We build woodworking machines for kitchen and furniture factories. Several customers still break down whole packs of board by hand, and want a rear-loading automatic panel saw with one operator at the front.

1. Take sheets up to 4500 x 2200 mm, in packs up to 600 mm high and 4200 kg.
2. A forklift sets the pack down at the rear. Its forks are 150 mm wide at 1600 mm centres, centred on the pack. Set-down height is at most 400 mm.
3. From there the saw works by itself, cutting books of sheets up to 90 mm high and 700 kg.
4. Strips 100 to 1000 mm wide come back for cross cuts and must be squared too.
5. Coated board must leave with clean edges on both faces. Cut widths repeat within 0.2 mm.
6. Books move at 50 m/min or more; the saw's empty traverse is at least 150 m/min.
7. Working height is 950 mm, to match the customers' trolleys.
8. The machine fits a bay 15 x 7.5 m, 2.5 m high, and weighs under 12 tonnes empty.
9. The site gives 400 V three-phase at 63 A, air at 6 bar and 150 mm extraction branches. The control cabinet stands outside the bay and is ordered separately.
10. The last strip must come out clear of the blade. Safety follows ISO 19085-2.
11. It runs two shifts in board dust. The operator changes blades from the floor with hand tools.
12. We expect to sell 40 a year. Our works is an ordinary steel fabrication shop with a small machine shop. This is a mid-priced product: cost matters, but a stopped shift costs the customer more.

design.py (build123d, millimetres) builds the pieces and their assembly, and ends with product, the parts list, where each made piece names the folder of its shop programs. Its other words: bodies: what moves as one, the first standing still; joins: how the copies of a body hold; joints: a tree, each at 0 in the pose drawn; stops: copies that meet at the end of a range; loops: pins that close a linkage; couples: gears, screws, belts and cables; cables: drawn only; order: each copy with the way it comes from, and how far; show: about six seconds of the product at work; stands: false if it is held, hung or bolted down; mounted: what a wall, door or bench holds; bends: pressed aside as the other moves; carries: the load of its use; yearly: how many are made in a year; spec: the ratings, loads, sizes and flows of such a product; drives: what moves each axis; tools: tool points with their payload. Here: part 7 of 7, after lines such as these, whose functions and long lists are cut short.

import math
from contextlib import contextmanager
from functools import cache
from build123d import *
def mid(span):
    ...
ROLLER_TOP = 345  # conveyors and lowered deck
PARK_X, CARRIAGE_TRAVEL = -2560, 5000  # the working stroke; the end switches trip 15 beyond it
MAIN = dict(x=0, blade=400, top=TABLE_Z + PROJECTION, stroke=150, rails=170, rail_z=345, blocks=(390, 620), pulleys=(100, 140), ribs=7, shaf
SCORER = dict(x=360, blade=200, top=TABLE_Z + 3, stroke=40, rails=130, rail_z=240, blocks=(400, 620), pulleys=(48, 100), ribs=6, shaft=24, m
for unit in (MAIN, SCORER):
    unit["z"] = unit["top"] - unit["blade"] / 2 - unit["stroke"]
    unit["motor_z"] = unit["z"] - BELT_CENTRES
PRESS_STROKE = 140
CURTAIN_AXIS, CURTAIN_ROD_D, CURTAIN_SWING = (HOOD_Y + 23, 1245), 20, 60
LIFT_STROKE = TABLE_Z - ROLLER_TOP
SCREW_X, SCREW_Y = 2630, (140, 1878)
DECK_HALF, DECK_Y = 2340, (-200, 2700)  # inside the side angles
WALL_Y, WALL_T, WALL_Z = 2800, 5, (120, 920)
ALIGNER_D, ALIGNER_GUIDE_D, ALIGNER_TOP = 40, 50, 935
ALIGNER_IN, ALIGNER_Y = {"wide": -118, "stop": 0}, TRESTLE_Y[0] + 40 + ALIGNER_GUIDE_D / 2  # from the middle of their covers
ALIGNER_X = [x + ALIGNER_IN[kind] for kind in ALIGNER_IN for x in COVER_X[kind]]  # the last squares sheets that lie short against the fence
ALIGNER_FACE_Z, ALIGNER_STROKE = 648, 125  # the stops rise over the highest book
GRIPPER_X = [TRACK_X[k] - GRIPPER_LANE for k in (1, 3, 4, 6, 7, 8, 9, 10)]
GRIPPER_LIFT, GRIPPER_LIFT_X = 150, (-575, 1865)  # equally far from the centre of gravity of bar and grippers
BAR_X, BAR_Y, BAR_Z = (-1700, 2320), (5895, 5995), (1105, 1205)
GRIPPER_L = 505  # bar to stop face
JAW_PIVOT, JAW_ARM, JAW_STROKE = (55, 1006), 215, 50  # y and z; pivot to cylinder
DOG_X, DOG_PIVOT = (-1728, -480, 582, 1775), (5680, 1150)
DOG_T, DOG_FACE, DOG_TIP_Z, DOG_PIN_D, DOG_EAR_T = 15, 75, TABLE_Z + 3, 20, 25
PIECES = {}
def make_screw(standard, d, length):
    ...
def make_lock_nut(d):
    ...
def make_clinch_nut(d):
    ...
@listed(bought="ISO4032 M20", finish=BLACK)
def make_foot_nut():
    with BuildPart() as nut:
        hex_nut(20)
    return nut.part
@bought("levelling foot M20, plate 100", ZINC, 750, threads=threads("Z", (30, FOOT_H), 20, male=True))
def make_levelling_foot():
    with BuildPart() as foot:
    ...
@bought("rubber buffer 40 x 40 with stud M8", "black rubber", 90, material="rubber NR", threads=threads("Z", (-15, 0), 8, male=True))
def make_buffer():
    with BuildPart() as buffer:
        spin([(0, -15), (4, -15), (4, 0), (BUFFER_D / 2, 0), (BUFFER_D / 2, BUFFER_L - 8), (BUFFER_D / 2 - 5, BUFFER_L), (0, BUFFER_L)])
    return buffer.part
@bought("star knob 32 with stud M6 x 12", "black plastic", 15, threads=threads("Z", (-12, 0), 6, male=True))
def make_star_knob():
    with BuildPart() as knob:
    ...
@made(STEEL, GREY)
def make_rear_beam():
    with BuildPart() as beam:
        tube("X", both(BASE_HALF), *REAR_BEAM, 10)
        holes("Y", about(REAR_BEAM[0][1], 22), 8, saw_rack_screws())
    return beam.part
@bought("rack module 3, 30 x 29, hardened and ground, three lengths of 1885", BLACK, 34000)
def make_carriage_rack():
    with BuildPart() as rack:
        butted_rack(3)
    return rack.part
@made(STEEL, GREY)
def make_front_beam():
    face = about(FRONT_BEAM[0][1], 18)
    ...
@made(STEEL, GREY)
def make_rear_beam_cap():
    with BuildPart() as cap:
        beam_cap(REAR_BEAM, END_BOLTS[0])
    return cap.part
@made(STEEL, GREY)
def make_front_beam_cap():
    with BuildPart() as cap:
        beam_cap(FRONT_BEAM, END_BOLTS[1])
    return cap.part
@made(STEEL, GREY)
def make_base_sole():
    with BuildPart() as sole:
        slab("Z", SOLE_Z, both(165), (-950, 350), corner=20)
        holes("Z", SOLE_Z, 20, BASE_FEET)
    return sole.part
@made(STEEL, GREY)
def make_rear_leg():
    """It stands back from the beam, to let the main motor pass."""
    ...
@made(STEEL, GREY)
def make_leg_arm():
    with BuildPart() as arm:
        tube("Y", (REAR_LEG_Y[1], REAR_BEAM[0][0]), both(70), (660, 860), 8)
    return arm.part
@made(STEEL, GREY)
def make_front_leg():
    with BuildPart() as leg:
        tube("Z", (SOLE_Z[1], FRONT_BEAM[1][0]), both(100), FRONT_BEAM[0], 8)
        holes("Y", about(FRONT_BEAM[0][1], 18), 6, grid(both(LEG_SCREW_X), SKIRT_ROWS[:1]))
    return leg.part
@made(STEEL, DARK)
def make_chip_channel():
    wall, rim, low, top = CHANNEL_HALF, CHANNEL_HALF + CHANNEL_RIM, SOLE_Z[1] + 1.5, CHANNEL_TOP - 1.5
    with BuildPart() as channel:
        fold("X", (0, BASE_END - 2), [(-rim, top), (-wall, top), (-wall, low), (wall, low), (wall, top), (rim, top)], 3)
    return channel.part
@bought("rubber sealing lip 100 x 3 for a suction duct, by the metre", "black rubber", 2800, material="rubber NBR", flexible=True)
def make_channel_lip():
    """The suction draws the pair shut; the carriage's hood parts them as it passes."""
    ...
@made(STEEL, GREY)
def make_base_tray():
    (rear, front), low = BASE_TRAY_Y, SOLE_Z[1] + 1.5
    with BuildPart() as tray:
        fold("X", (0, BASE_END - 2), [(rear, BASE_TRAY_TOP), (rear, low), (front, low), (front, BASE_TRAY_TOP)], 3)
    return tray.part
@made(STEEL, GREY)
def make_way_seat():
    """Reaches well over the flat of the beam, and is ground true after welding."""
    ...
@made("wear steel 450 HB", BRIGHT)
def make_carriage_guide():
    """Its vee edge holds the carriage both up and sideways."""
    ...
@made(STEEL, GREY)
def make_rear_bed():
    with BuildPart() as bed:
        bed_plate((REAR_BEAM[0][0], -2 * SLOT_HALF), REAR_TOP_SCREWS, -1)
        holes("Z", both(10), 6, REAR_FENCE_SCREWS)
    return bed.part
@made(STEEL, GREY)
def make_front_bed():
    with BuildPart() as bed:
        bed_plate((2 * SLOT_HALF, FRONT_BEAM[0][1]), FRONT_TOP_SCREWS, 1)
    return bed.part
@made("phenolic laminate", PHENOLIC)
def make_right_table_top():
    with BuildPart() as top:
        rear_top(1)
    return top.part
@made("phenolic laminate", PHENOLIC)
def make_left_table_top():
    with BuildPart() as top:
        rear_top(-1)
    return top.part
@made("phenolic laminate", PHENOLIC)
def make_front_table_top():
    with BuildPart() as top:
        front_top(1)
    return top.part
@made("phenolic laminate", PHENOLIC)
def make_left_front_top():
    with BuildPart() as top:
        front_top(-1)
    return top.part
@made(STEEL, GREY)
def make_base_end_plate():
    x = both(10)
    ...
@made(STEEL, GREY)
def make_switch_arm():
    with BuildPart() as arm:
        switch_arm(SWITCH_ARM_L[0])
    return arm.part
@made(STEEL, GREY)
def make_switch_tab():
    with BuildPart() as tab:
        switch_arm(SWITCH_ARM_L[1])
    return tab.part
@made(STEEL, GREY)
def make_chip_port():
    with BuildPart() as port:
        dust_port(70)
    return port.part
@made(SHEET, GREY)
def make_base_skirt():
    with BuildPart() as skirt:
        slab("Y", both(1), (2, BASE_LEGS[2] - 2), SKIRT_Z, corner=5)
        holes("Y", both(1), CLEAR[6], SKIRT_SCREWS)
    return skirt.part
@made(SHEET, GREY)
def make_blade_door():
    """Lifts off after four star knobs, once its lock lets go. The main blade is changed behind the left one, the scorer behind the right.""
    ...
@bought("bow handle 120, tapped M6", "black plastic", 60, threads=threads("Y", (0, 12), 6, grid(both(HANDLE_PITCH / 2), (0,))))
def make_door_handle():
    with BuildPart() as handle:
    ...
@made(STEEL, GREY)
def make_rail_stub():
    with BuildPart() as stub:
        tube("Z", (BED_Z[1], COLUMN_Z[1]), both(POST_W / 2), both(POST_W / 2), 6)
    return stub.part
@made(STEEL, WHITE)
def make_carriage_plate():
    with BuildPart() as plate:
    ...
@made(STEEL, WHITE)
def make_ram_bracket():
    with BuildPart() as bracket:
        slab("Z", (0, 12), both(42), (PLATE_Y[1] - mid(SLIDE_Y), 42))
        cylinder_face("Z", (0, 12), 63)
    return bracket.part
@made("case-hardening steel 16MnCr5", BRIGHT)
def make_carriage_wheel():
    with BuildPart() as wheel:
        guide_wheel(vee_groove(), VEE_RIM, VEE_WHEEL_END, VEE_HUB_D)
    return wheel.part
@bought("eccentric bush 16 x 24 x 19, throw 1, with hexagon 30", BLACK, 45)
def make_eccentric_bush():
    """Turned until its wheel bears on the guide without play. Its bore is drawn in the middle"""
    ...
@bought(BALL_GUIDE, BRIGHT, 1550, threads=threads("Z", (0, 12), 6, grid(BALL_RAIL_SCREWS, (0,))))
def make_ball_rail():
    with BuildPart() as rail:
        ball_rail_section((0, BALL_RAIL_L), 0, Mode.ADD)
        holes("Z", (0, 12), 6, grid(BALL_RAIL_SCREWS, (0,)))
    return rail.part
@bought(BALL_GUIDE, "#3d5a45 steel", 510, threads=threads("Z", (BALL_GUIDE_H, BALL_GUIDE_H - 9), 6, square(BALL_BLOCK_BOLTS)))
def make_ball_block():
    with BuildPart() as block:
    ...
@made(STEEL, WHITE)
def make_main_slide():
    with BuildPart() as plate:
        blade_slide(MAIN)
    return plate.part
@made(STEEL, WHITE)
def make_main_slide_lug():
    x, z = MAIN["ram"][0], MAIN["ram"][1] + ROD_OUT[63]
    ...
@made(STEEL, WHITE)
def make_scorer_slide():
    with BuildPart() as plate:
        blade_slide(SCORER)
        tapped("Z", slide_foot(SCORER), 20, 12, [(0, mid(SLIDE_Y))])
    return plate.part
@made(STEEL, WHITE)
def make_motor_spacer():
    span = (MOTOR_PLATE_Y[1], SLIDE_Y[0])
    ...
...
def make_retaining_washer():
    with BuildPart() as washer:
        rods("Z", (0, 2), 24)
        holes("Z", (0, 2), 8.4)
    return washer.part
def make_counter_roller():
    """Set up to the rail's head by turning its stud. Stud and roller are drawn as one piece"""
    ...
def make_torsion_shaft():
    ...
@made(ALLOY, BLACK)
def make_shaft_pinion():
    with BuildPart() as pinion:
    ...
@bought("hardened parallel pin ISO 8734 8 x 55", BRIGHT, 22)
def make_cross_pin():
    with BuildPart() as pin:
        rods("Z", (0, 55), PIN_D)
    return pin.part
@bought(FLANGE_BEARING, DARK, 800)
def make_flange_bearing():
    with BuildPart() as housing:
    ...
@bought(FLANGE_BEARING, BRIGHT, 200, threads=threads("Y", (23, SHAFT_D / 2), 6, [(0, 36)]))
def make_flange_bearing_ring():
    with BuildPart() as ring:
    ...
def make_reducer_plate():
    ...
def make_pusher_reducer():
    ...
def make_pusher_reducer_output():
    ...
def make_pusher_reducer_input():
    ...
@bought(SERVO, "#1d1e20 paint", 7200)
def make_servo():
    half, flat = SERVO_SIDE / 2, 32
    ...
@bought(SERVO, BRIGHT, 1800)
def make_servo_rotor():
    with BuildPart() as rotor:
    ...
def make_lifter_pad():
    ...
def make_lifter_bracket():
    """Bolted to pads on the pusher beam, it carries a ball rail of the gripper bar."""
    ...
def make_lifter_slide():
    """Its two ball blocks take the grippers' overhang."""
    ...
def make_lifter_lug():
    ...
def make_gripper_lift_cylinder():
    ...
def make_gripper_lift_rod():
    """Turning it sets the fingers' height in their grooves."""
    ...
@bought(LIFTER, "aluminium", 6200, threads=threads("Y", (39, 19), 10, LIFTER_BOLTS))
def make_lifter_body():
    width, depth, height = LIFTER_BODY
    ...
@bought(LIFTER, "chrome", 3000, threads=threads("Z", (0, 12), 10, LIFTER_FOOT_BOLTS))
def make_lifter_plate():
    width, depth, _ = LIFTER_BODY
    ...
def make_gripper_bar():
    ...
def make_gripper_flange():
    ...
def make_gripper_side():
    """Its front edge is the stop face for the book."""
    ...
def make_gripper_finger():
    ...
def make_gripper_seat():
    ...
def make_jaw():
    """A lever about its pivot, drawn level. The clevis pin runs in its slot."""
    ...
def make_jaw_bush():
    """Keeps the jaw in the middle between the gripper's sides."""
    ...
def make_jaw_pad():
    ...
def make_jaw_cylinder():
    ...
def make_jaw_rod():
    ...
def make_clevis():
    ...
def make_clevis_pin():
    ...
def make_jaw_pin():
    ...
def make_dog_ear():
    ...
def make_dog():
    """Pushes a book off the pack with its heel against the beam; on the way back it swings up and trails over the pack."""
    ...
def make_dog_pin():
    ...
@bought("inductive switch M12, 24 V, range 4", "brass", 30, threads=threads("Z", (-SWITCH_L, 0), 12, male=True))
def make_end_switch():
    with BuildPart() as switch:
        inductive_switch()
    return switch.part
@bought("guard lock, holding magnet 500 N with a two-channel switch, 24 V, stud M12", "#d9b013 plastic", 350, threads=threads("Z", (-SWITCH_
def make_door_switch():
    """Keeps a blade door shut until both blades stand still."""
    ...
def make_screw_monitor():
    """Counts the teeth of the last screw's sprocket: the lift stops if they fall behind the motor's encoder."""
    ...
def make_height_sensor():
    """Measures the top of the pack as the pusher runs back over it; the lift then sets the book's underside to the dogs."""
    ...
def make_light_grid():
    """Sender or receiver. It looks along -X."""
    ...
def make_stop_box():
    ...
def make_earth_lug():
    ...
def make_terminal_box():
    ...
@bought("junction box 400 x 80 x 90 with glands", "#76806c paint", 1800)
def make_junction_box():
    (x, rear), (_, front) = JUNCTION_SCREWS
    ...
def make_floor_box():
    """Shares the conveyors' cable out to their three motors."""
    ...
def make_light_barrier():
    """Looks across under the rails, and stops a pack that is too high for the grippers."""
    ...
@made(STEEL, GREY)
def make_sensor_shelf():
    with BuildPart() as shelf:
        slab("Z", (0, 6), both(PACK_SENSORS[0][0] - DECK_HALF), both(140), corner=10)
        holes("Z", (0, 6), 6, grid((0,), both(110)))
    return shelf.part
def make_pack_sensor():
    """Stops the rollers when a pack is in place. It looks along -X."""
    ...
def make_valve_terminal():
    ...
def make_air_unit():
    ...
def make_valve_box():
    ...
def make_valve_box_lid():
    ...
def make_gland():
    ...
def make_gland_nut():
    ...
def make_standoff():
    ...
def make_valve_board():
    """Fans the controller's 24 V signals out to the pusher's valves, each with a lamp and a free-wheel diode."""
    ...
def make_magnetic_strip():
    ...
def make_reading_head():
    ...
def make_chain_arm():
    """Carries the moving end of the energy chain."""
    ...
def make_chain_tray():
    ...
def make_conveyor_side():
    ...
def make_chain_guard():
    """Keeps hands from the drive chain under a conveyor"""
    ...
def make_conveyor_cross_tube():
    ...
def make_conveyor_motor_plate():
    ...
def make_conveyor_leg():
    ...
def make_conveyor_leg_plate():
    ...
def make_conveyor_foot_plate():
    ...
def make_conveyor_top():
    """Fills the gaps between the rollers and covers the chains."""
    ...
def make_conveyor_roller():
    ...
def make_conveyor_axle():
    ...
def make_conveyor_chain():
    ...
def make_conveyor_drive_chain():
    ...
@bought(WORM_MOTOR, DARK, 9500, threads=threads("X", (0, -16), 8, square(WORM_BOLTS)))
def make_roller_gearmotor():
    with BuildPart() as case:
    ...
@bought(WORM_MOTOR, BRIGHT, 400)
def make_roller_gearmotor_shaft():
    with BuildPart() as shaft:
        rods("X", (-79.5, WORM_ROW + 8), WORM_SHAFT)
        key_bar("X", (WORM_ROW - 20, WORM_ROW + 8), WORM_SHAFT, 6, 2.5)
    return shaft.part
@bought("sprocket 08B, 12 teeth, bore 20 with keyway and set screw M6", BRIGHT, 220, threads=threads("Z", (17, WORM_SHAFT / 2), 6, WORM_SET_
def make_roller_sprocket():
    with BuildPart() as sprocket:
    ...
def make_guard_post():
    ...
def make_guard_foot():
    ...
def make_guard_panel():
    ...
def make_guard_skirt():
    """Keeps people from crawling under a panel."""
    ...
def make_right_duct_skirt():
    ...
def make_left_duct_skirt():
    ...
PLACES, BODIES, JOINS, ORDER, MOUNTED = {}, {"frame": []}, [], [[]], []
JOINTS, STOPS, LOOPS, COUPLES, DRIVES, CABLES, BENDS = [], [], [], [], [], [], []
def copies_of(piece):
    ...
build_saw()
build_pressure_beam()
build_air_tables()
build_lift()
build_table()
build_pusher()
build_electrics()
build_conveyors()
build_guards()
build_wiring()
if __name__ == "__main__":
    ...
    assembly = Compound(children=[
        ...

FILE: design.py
        *[at * make_lift_drive_sprocket() for at in PLACES["Lift drive sprocket"]],  # Lift drive sprocket
        *[at * make_screw("ISO10642", 8, 30) for at in PLACES["Countersunk screw M8x30"]],  # Countersunk screw M8x30
        *[at * make_lift_motor_stand() for at in PLACES["Lift motor stand"]],  # Lift motor stand
        *[at * make_lift_gearmotor() for at in PLACES["Lift gearmotor"]],  # Lift gearmotor
        *[at * make_lift_gearmotor_shaft() for at in PLACES["Lift gearmotor shaft"]],  # Lift gearmotor shaft
        *[at * make_screw("ISO4017", 12, 40) for at in PLACES["Hex bolt M12x40"]],  # Hex bolt M12x40
        *[at * make_lock_nut(12) for at in PLACES["Lock nut M12"]],  # Lock nut M12
        *[at * make_earth_lug() for at in PLACES["Earth lug"]],  # Earth lug
        *[at * make_screw("ISO4762", 6, 10) for at in PLACES["Cap screw M6x10"]],  # Cap screw M6x10
        *[at * make_lift_motor_sprocket() for at in PLACES["Lift motor sprocket"]],  # Lift motor sprocket
        *[at * make_screw("ISO4026", 8, 12) for at in PLACES["Set screw M8x12"]],  # Set screw M8x12
        *[at * make_lift_side_chain() for at in PLACES["Lift side chain"]],  # Lift side chain
        *[at * make_lift_cross_chain() for at in PLACES["Lift cross chain"]],  # Lift cross chain
        *[at * make_lift_drive_chain() for at in PLACES["Lift drive chain"]],  # Lift drive chain
        *[at * make_trestle_leg() for at in PLACES["Trestle leg"]],  # Trestle leg
        *[at * make_entry_tube() for at in PLACES["Entry tube"]],  # Entry tube
        *[at * make_low_tube() for at in PLACES["Low tube"]],  # Low tube
        *[at * make_rail_post() for at in PLACES["Rail post"]],  # Rail post
        *[at * make_aligner_guide() for at in PLACES["Aligner guide"]],  # Aligner guide
        *[at * make_aligner_plate() for at in PLACES["Aligner plate"]],  # Aligner plate
        *[at * make_trestle_tube() for at in PLACES["Trestle tube"]],  # Trestle tube
        *[at * make_aligner_cylinder() for at in PLACES["Aligner cylinder"]],  # Aligner cylinder
        *[at * make_aligner_rod() for at in PLACES["Aligner rod"]],  # Aligner rod
        *[at * make_aligner_stop() for at in PLACES["Aligner stop"]],  # Aligner stop
        *[at * make_wheel_rail() for at in PLACES["Wheel rail"]],  # Wheel rail
        *[at * make_screw("ISO4762", 6, 12) for at in PLACES["Cap screw M6x12"]],  # Cap screw M6x12
        *[at * make_table_wheel() for at in PLACES["Table wheel"]],  # Table wheel
        *[at * make_cover_sleeve() for at in PLACES["Cover sleeve"]],  # Cover sleeve
        *[at * make_slim_cover() for at in PLACES["Slim cover"]],  # Slim cover
        *[at * make_narrow_cover() for at in PLACES["Narrow cover"]],  # Narrow cover
        *[at * make_stop_cover() for at in PLACES["Stop cover"]],  # Stop cover
        *[at * make_wide_cover() for at in PLACES["Wide cover"]],  # Wide cover
        *[at * make_window_cover() for at in PLACES["Window cover"]],  # Window cover
        *[at * make_screw("ISO7380", 6, 45) for at in PLACES["Button screw M6x45"]],  # Button screw M6x45
        *[at * make_left_wall() for at in PLACES["Left wall"]],  # Left wall
        *[at * make_middle_wall() for at in PLACES["Middle wall"]],  # Middle wall
        *[at * make_right_wall() for at in PLACES["Right wall"]],  # Right wall
        *[at * make_screw("ISO10642", 6, 12) for at in PLACES["Countersunk screw M6x12"]],  # Countersunk screw M6x12
        *[at * make_rear_fence() for at in PLACES["Rear fence"]],  # Rear fence
        *[at * make_fence_foot() for at in PLACES["Fence foot"]],  # Fence foot
        *[at * make_screw("ISO4762", 6, 50) for at in PLACES["Cap screw M6x50"]],  # Cap screw M6x50
        *[at * make_rear_rail_foot() for at in PLACES["Rear rail foot"]],  # Rear rail foot
        *[at * make_rear_rail_web() for at in PLACES["Rear rail web"]],  # Rear rail web
        *[at * make_rail_head() for at in PLACES["Rail head"]],  # Rail head
        *[at * make_front_rail_foot() for at in PLACES["Front rail foot"]],  # Front rail foot
        *[at * make_front_rail_web() for at in PLACES["Front rail web"]],  # Front rail web
        *[at * make_barrier_hanger() for at in PLACES["Barrier hanger"]],  # Barrier hanger
        *[at * make_chain_tray() for at in PLACES["Chain tray"]],  # Chain tray
        *[at * make_pusher_guide() for at in PLACES["Pusher guide"]],  # Pusher guide
        *[at * make_screw("ISO4762", 6, 20) for at in PLACES["Cap screw M6x20"]],  # Cap screw M6x20
        *[at * make_pusher_rack() for at in PLACES["Pusher rack"]],  # Pusher rack
        *[at * make_screw("ISO4017", 12, 30) for at in PLACES["Hex bolt M12x30"]],  # Hex bolt M12x30
        *[at * make_pusher_beam() for at in PLACES["Pusher beam"]],  # Pusher beam
        *[at * make_truck_plate() for at in PLACES["Truck plate"]],  # Truck plate
        *[at * make_switch_flag() for at in PLACES["Switch flag"]],  # Switch flag
        *[at * make_reducer_plate() for at in PLACES["Reducer plate"]],  # Reducer plate
        *[at * make_lifter_pad() for at in PLACES["Lifter pad"]],  # Lifter pad
        *[at * make_pusher_wheel() for at in PLACES["Pusher wheel"]],  # Pusher wheel
        *[at * make_counter_roller() for at in PLACES["Counter roller"]],  # Counter roller
        *[at * make_plain_wheel() for at in PLACES["Plain wheel"]],  # Plain wheel
        *[at * make_dog_ear() for at in PLACES["Dog ear"]],  # Dog ear
        *[at * make_dog() for at in PLACES["Dog"]],  # Dog
        *[at * make_dog_pin() for at in PLACES["Dog pin"]],  # Dog pin
        *[at * make_pusher_reducer() for at in PLACES["Pusher reducer"]],  # Pusher reducer
        *[at * make_pusher_reducer_output() for at in PLACES["Pusher reducer output"]],  # Pusher reducer output
        *[at * make_pusher_reducer_input() for at in PLACES["Pusher reducer input"]],  # Pusher reducer input
        *[at * make_torsion_shaft() for at in PLACES["Torsion shaft"]],  # Torsion shaft
        *[at * make_lifter_bracket() for at in PLACES["Lifter bracket"]],  # Lifter bracket
        *[at * make_gripper_lift_cylinder() for at in PLACES["Gripper lift cylinder"]],  # Gripper lift cylinder
        *[at * make_gripper_lift_rod() for at in PLACES["Gripper lift rod"]],  # Gripper lift rod
        *[at * make_gripper_bar() for at in PLACES["Gripper bar"]],  # Gripper bar
        *[at * make_lifter_slide() for at in PLACES["Lifter slide"]],  # Lifter slide
        *[at * make_lifter_lug() for at in PLACES["Lifter lug"]],  # Lifter lug
        *[at * make_screw("ISO4762", 6, 35) for at in PLACES["Cap screw M6x35"]],  # Cap screw M6x35
        *[at * make_gripper_flange() for at in PLACES["Gripper flange"]],  # Gripper flange
        *[at * make_gripper_side() for at in PLACES["Gripper side"]],  # Gripper side
        *[at * make_gripper_finger() for at in PLACES["Gripper finger"]],  # Gripper finger
        *[at * make_gripper_seat() for at in PLACES["Gripper seat"]],  # Gripper seat
        *[at * make_jaw_cylinder() for at in PLACES["Jaw cylinder"]],  # Jaw cylinder
        *[at * make_jaw_rod() for at in PLACES["Jaw rod"]],  # Jaw rod
        *[at * make_clevis() for at in PLACES["Clevis"]],  # Clevis
        *[at * make_jaw() for at in PLACES["Jaw"]],  # Jaw
        *[at * make_jaw_bush() for at in PLACES["Jaw bush"]],  # Jaw bush
        *[at * make_jaw_pad() for at in PLACES["Jaw pad"]],  # Jaw pad
        *[at * make_clevis_pin() for at in PLACES["Clevis pin"]],  # Clevis pin
        *[at * make_jaw_pin() for at in PLACES["Jaw pin"]],  # Jaw pin
        *[at * make_stop_block() for at in PLACES["Stop block"]],  # Stop block
        *[at * make_screw("ISO4017", 12, 25) for at in PLACES["Hex bolt M12x25"]],  # Hex bolt M12x25
        *[at * make_terminal_box() for at in PLACES["Terminal box"]],  # Terminal box
        *[at * make_floor_box() for at in PLACES["Floor box"]],  # Floor box
        *[at * make_light_barrier() for at in PLACES["Light barrier"]],  # Light barrier
        *[at * make_screw_monitor() for at in PLACES["Screw monitor"]],  # Screw monitor
        *[at * make_pack_sensor() for at in PLACES["Pack sensor"]],  # Pack sensor
        *[at * make_air_unit() for at in PLACES["Air unit"]],  # Air unit
        *[at * make_valve_terminal() for at in PLACES["Valve terminal"]],  # Valve terminal
        *[at * make_magnetic_strip() for at in PLACES["Magnetic strip"]],  # Magnetic strip
        *[at * make_chain_arm() for at in PLACES["Chain arm"]],  # Chain arm
        *[at * make_reading_head() for at in PLACES["Reading head"]],  # Reading head
        *[at * make_height_sensor() for at in PLACES["Height sensor"]],  # Height sensor
        *[at * make_valve_box() for at in PLACES["Valve box"]],  # Valve box
        *[at * make_clinch_nut(3) for at in PLACES["Clinch nut M3"]],  # Clinch nut M3
        *[at * make_gland() for at in PLACES["Gland"]],  # Gland
        *[at * make_gland_nut() for at in PLACES["Gland nut"]],  # Gland nut
        *[at * make_standoff() for at in PLACES["Standoff"]],  # Standoff
        *[at * make_valve_board() for at in PLACES["Valve board"]],  # Valve board
        *[at * make_screw("ISO4762", 4, 8) for at in PLACES["Cap screw M4x8"]],  # Cap screw M4x8
        *[at * make_valve_box_lid() for at in PLACES["Valve box lid"]],  # Valve box lid
        *[at * make_screw("ISO7380", 3, 6) for at in PLACES["Button screw M3x6"]],  # Button screw M3x6
        *[at * make_conveyor_side() for at in PLACES["Conveyor side"]],  # Conveyor side
        *[at * make_conveyor_cross_tube() for at in PLACES["Conveyor cross tube"]],  # Conveyor cross tube
        *[at * make_conveyor_motor_plate() for at in PLACES["Conveyor motor plate"]],  # Conveyor motor plate
        *[at * make_conveyor_leg_plate() for at in PLACES["Conveyor leg plate"]],  # Conveyor leg plate
        *[at * make_conveyor_leg() for at in PLACES["Conveyor leg"]],  # Conveyor leg
        *[at * make_conveyor_foot_plate() for at in PLACES["Conveyor foot plate"]],  # Conveyor foot plate
        *[at * make_conveyor_roller() for at in PLACES["Conveyor roller"]],  # Conveyor roller
        *[at * make_conveyor_axle() for at in PLACES["Conveyor axle"]],  # Conveyor axle
        *[at * make_screw("ISO4017", 10, 20) for at in PLACES["Hex bolt M10x20"]],  # Hex bolt M10x20
        *[at * make_conveyor_chain() for at in PLACES["Conveyor chain"]],  # Conveyor chain
        *[at * make_conveyor_drive_chain() for at in PLACES["Conveyor drive chain"]],  # Conveyor drive chain
        *[at * make_chain_guard() for at in PLACES["Chain guard"]],  # Chain guard
        *[at * make_conveyor_top() for at in PLACES["Conveyor top"]],  # Conveyor top
        *[at * make_right_end_guard() for at in PLACES["Right end guard"]],  # Right end guard
        *[at * make_left_end_guard() for at in PLACES["Left end guard"]],  # Left end guard
        *[at * make_guard_foot() for at in PLACES["Guard foot"]],  # Guard foot
        *[at * make_guard_post() for at in PLACES["Guard post"]],  # Guard post
        *[at * make_guard_panel() for at in PLACES["Guard panel"]],  # Guard panel
        *[at * make_guard_skirt() for at in PLACES["Guard skirt"]],  # Guard skirt
        *[at * make_right_duct_skirt() for at in PLACES["Right duct skirt"]],  # Right duct skirt
        *[at * make_screw("ISO7380", 5, 8) for at in PLACES["Button screw M5x8"]],  # Button screw M5x8
        *[at * make_light_grid() for at in PLACES["Light grid"]],  # Light grid
        *[at * make_stop_box() for at in PLACES["Stop box"]],  # Stop box
        *[at * make_left_duct_skirt() for at in PLACES["Left duct skirt"]],  # Left duct skirt
    ])

ROLLING = ("left conveyor", "middle conveyor", "right conveyor", "left deck", "right deck")
ALIGNERS = [f"front aligner {k + 1}" for k in range(len(ALIGNER_X))]
JAWS = [f"jaw {k + 1}" for k in range(len(GRIPPER_X))]
BOOK, SHEET_W, JAW_OPENING = 90, 2200, 108  # height of the sheets that are cut together; their width
ON_TABLE = WALL_Y + 200  # where the grippers take over a book's rear edge
each = dict.fromkeys


def pushing(y):
    """The pusher's place when its dogs are at y."""
    return y - DOG_PIVOT[0] - DOG_FACE


def gripping(y):
    return y - BAR_Y[1] - GRIPPER_L


product = {
    "name": "Galaxy T3 110 rear-loading beam saw",
    "yearly": 40,

    "pieces": {name: PIECES[name] for name in PLACES},
    "bodies": BODIES,
    "joins": JOINS,
    "joints": JOINTS,
    "stops": STOPS,
    "loops": LOOPS,
    "couples": COUPLES,
    "drives": DRIVES,
    "bends": BENDS,
    "tools": [{"on": "Spine cover-1", "at": (0, mid(SCREW_Y), ROLLER_TOP), "payload_kg": 4200}],
    # Supplies, all from the cabinet, which is left out; its cables come in by the junction box on the right rail, run on to the terminal box, and are drawn as one
    #   400 V three-phase behind the isolator, 63 A fuses and two safety contactors, with a breaker for each motor; 24 V DC, 10 A, fused, from a switched supply
    #   Earth: a core in each motor's cable, strapped on to the conveyors' frames and the lift motor's stand; 16 mm2 to the right rail post and the saw base
    #   Air at 6 bar, 300 l/min, through the air unit to the valve terminals of the base and the pusher
    # Motors, each with its driver and cable:
    #   main saw 11 kW, 21 A: star-delta starter with DC brake, 7 x 4 mm2 for six winding ends and earth; scorer 1.5 kW, 3.3 A: contactor with DC brake, 4 x 1.5 mm2; both by the base's energy chain and the carriage's junction box
    #   carriage and pusher servos, 6.5 A, 19.5 A peak: one 20 A drive each, with safe stop and safe travel limits, 4 x 2.5 mm2 with a 24 V brake pair, and a screened resolver lead; by their energy chains
    #   lift 4 kW, 8.5 A: inverter with brake output and encoder input, one hybrid cable 4 x 2.5 mm2
    #   three conveyors and two deck banks, 0.37 kW, 1.1 A each: two inverters, set to one surface speed, 4 x 1 mm2 over the floor, the conveyors' breakers in the floor box; four blowers, 1.4 A each: contactors, 4 x 1 mm2
    # Valves, 24 V, 42 mA each, on PLC outputs: those of the pusher through the valve board, those of the base by their own multicore lead. The two guard locks take 0.2 A each
    #   The beam's pressure follows the book's width, from 1.5 bar on a single strip to 6 on a whole sheet
    # Sensors, on PLC inputs: six end switches, the screw monitor, two pack sensors, the over-height photocell, two height sensors, the cylinders' switches, the pressure switch; the reading head on the pusher drive's second encoder input
    # Three stop buttons, trip bar, toe edge, light grid and blade doors: two channels each to the safety relay. Servos and inverters brake and are then switched off;
    #   the saws are braked before their contactors drop, and the doors stay locked until they stand. The blades go down and the pressure beam goes up;
    #   the jaws' and the gripper lift's valves keep their position, and if the air fails, beam and gripper bar hang on their check valves
    # The beam may close and the blades may rise only while the curtain's switch says shut. The light grid is never muted: it stands 1950 from the pusher's
    #   nearest place, a forklift sets the pack down through it with the machine stopped, and it is reset from outside
    "cables": CABLES,
    "order": ORDER[0],
    "show": [
        {"move": {**each(ROLLING, 720), "gripper lift": GRIPPER_LIFT, "pusher": pushing(DECK_Y[0])}, "seconds": 1.1},
        {"move": {"lift": LIFT_STROKE - 30, **each(ALIGNERS, ALIGNER_STROKE)}, "seconds": 0.6},
        {"move": {"pusher": pushing(ALIGNER_Y - ALIGNER_D / 2 - SHEET_W)}, "seconds": 0.3},
        {"move": each(ALIGNERS, 0), "seconds": 0.2},
        {"move": {"pusher": pushing(ON_TABLE)}, "seconds": 0.5},
        {"move": {"pusher": gripping(ON_TABLE) - 60}, "seconds": 0.3},
        {"move": {"gripper lift": 0}, "seconds": 0.2},
        {"move": {"pusher": gripping(ON_TABLE), **each(JAWS, round(JAW_STROKE * (1 - BOOK / JAW_OPENING)))}, "seconds": 0.2},
        {"move": {"pusher": 100, "side roller": GRIPPER_LIFT, "curtain": CURTAIN_SWING}, "seconds": 0.7},
        {"move": {"side aligner": -400, "curtain": 0}, "seconds": 0.3},
        {"move": {"pressure beam": PRESS_STROKE - BOOK, "main lift": MAIN["stroke"], "scorer lift": SCORER["stroke"], "main spindle": 720, "scorer spindle": -1080}, "seconds": 0.4},
        {"move": {"carriage": CARRIAGE_TRAVEL, "main spindle": 3600, "scorer spindle": -5400}, "seconds": 1.1, "steady": True},
        {"move": {"pressure beam": 0, "main lift": 0, "scorer lift": 0, "side roller": 0, "curtain": CURTAIN_SWING, **each(JAWS, 0)}, "seconds": 0.3},
    ],
    "carries": [
        {"on": copies_of("Deck roller"), "newtons": 41000},  # a pack
        {"on": copies_of("Conveyor roller"), "newtons": 41000},
        {"on": copies_of("Wheel rail"), "newtons": 7000},  # a book
    ],
    # "volts" is the motors' supply; the 24 V for board, valves and sensors comes from the cabinet as well
    "spec": {"grams": 9000000, "volts": 400, "watts": 26000},
    "stands": False,
    "mounted": MOUNTED,
}
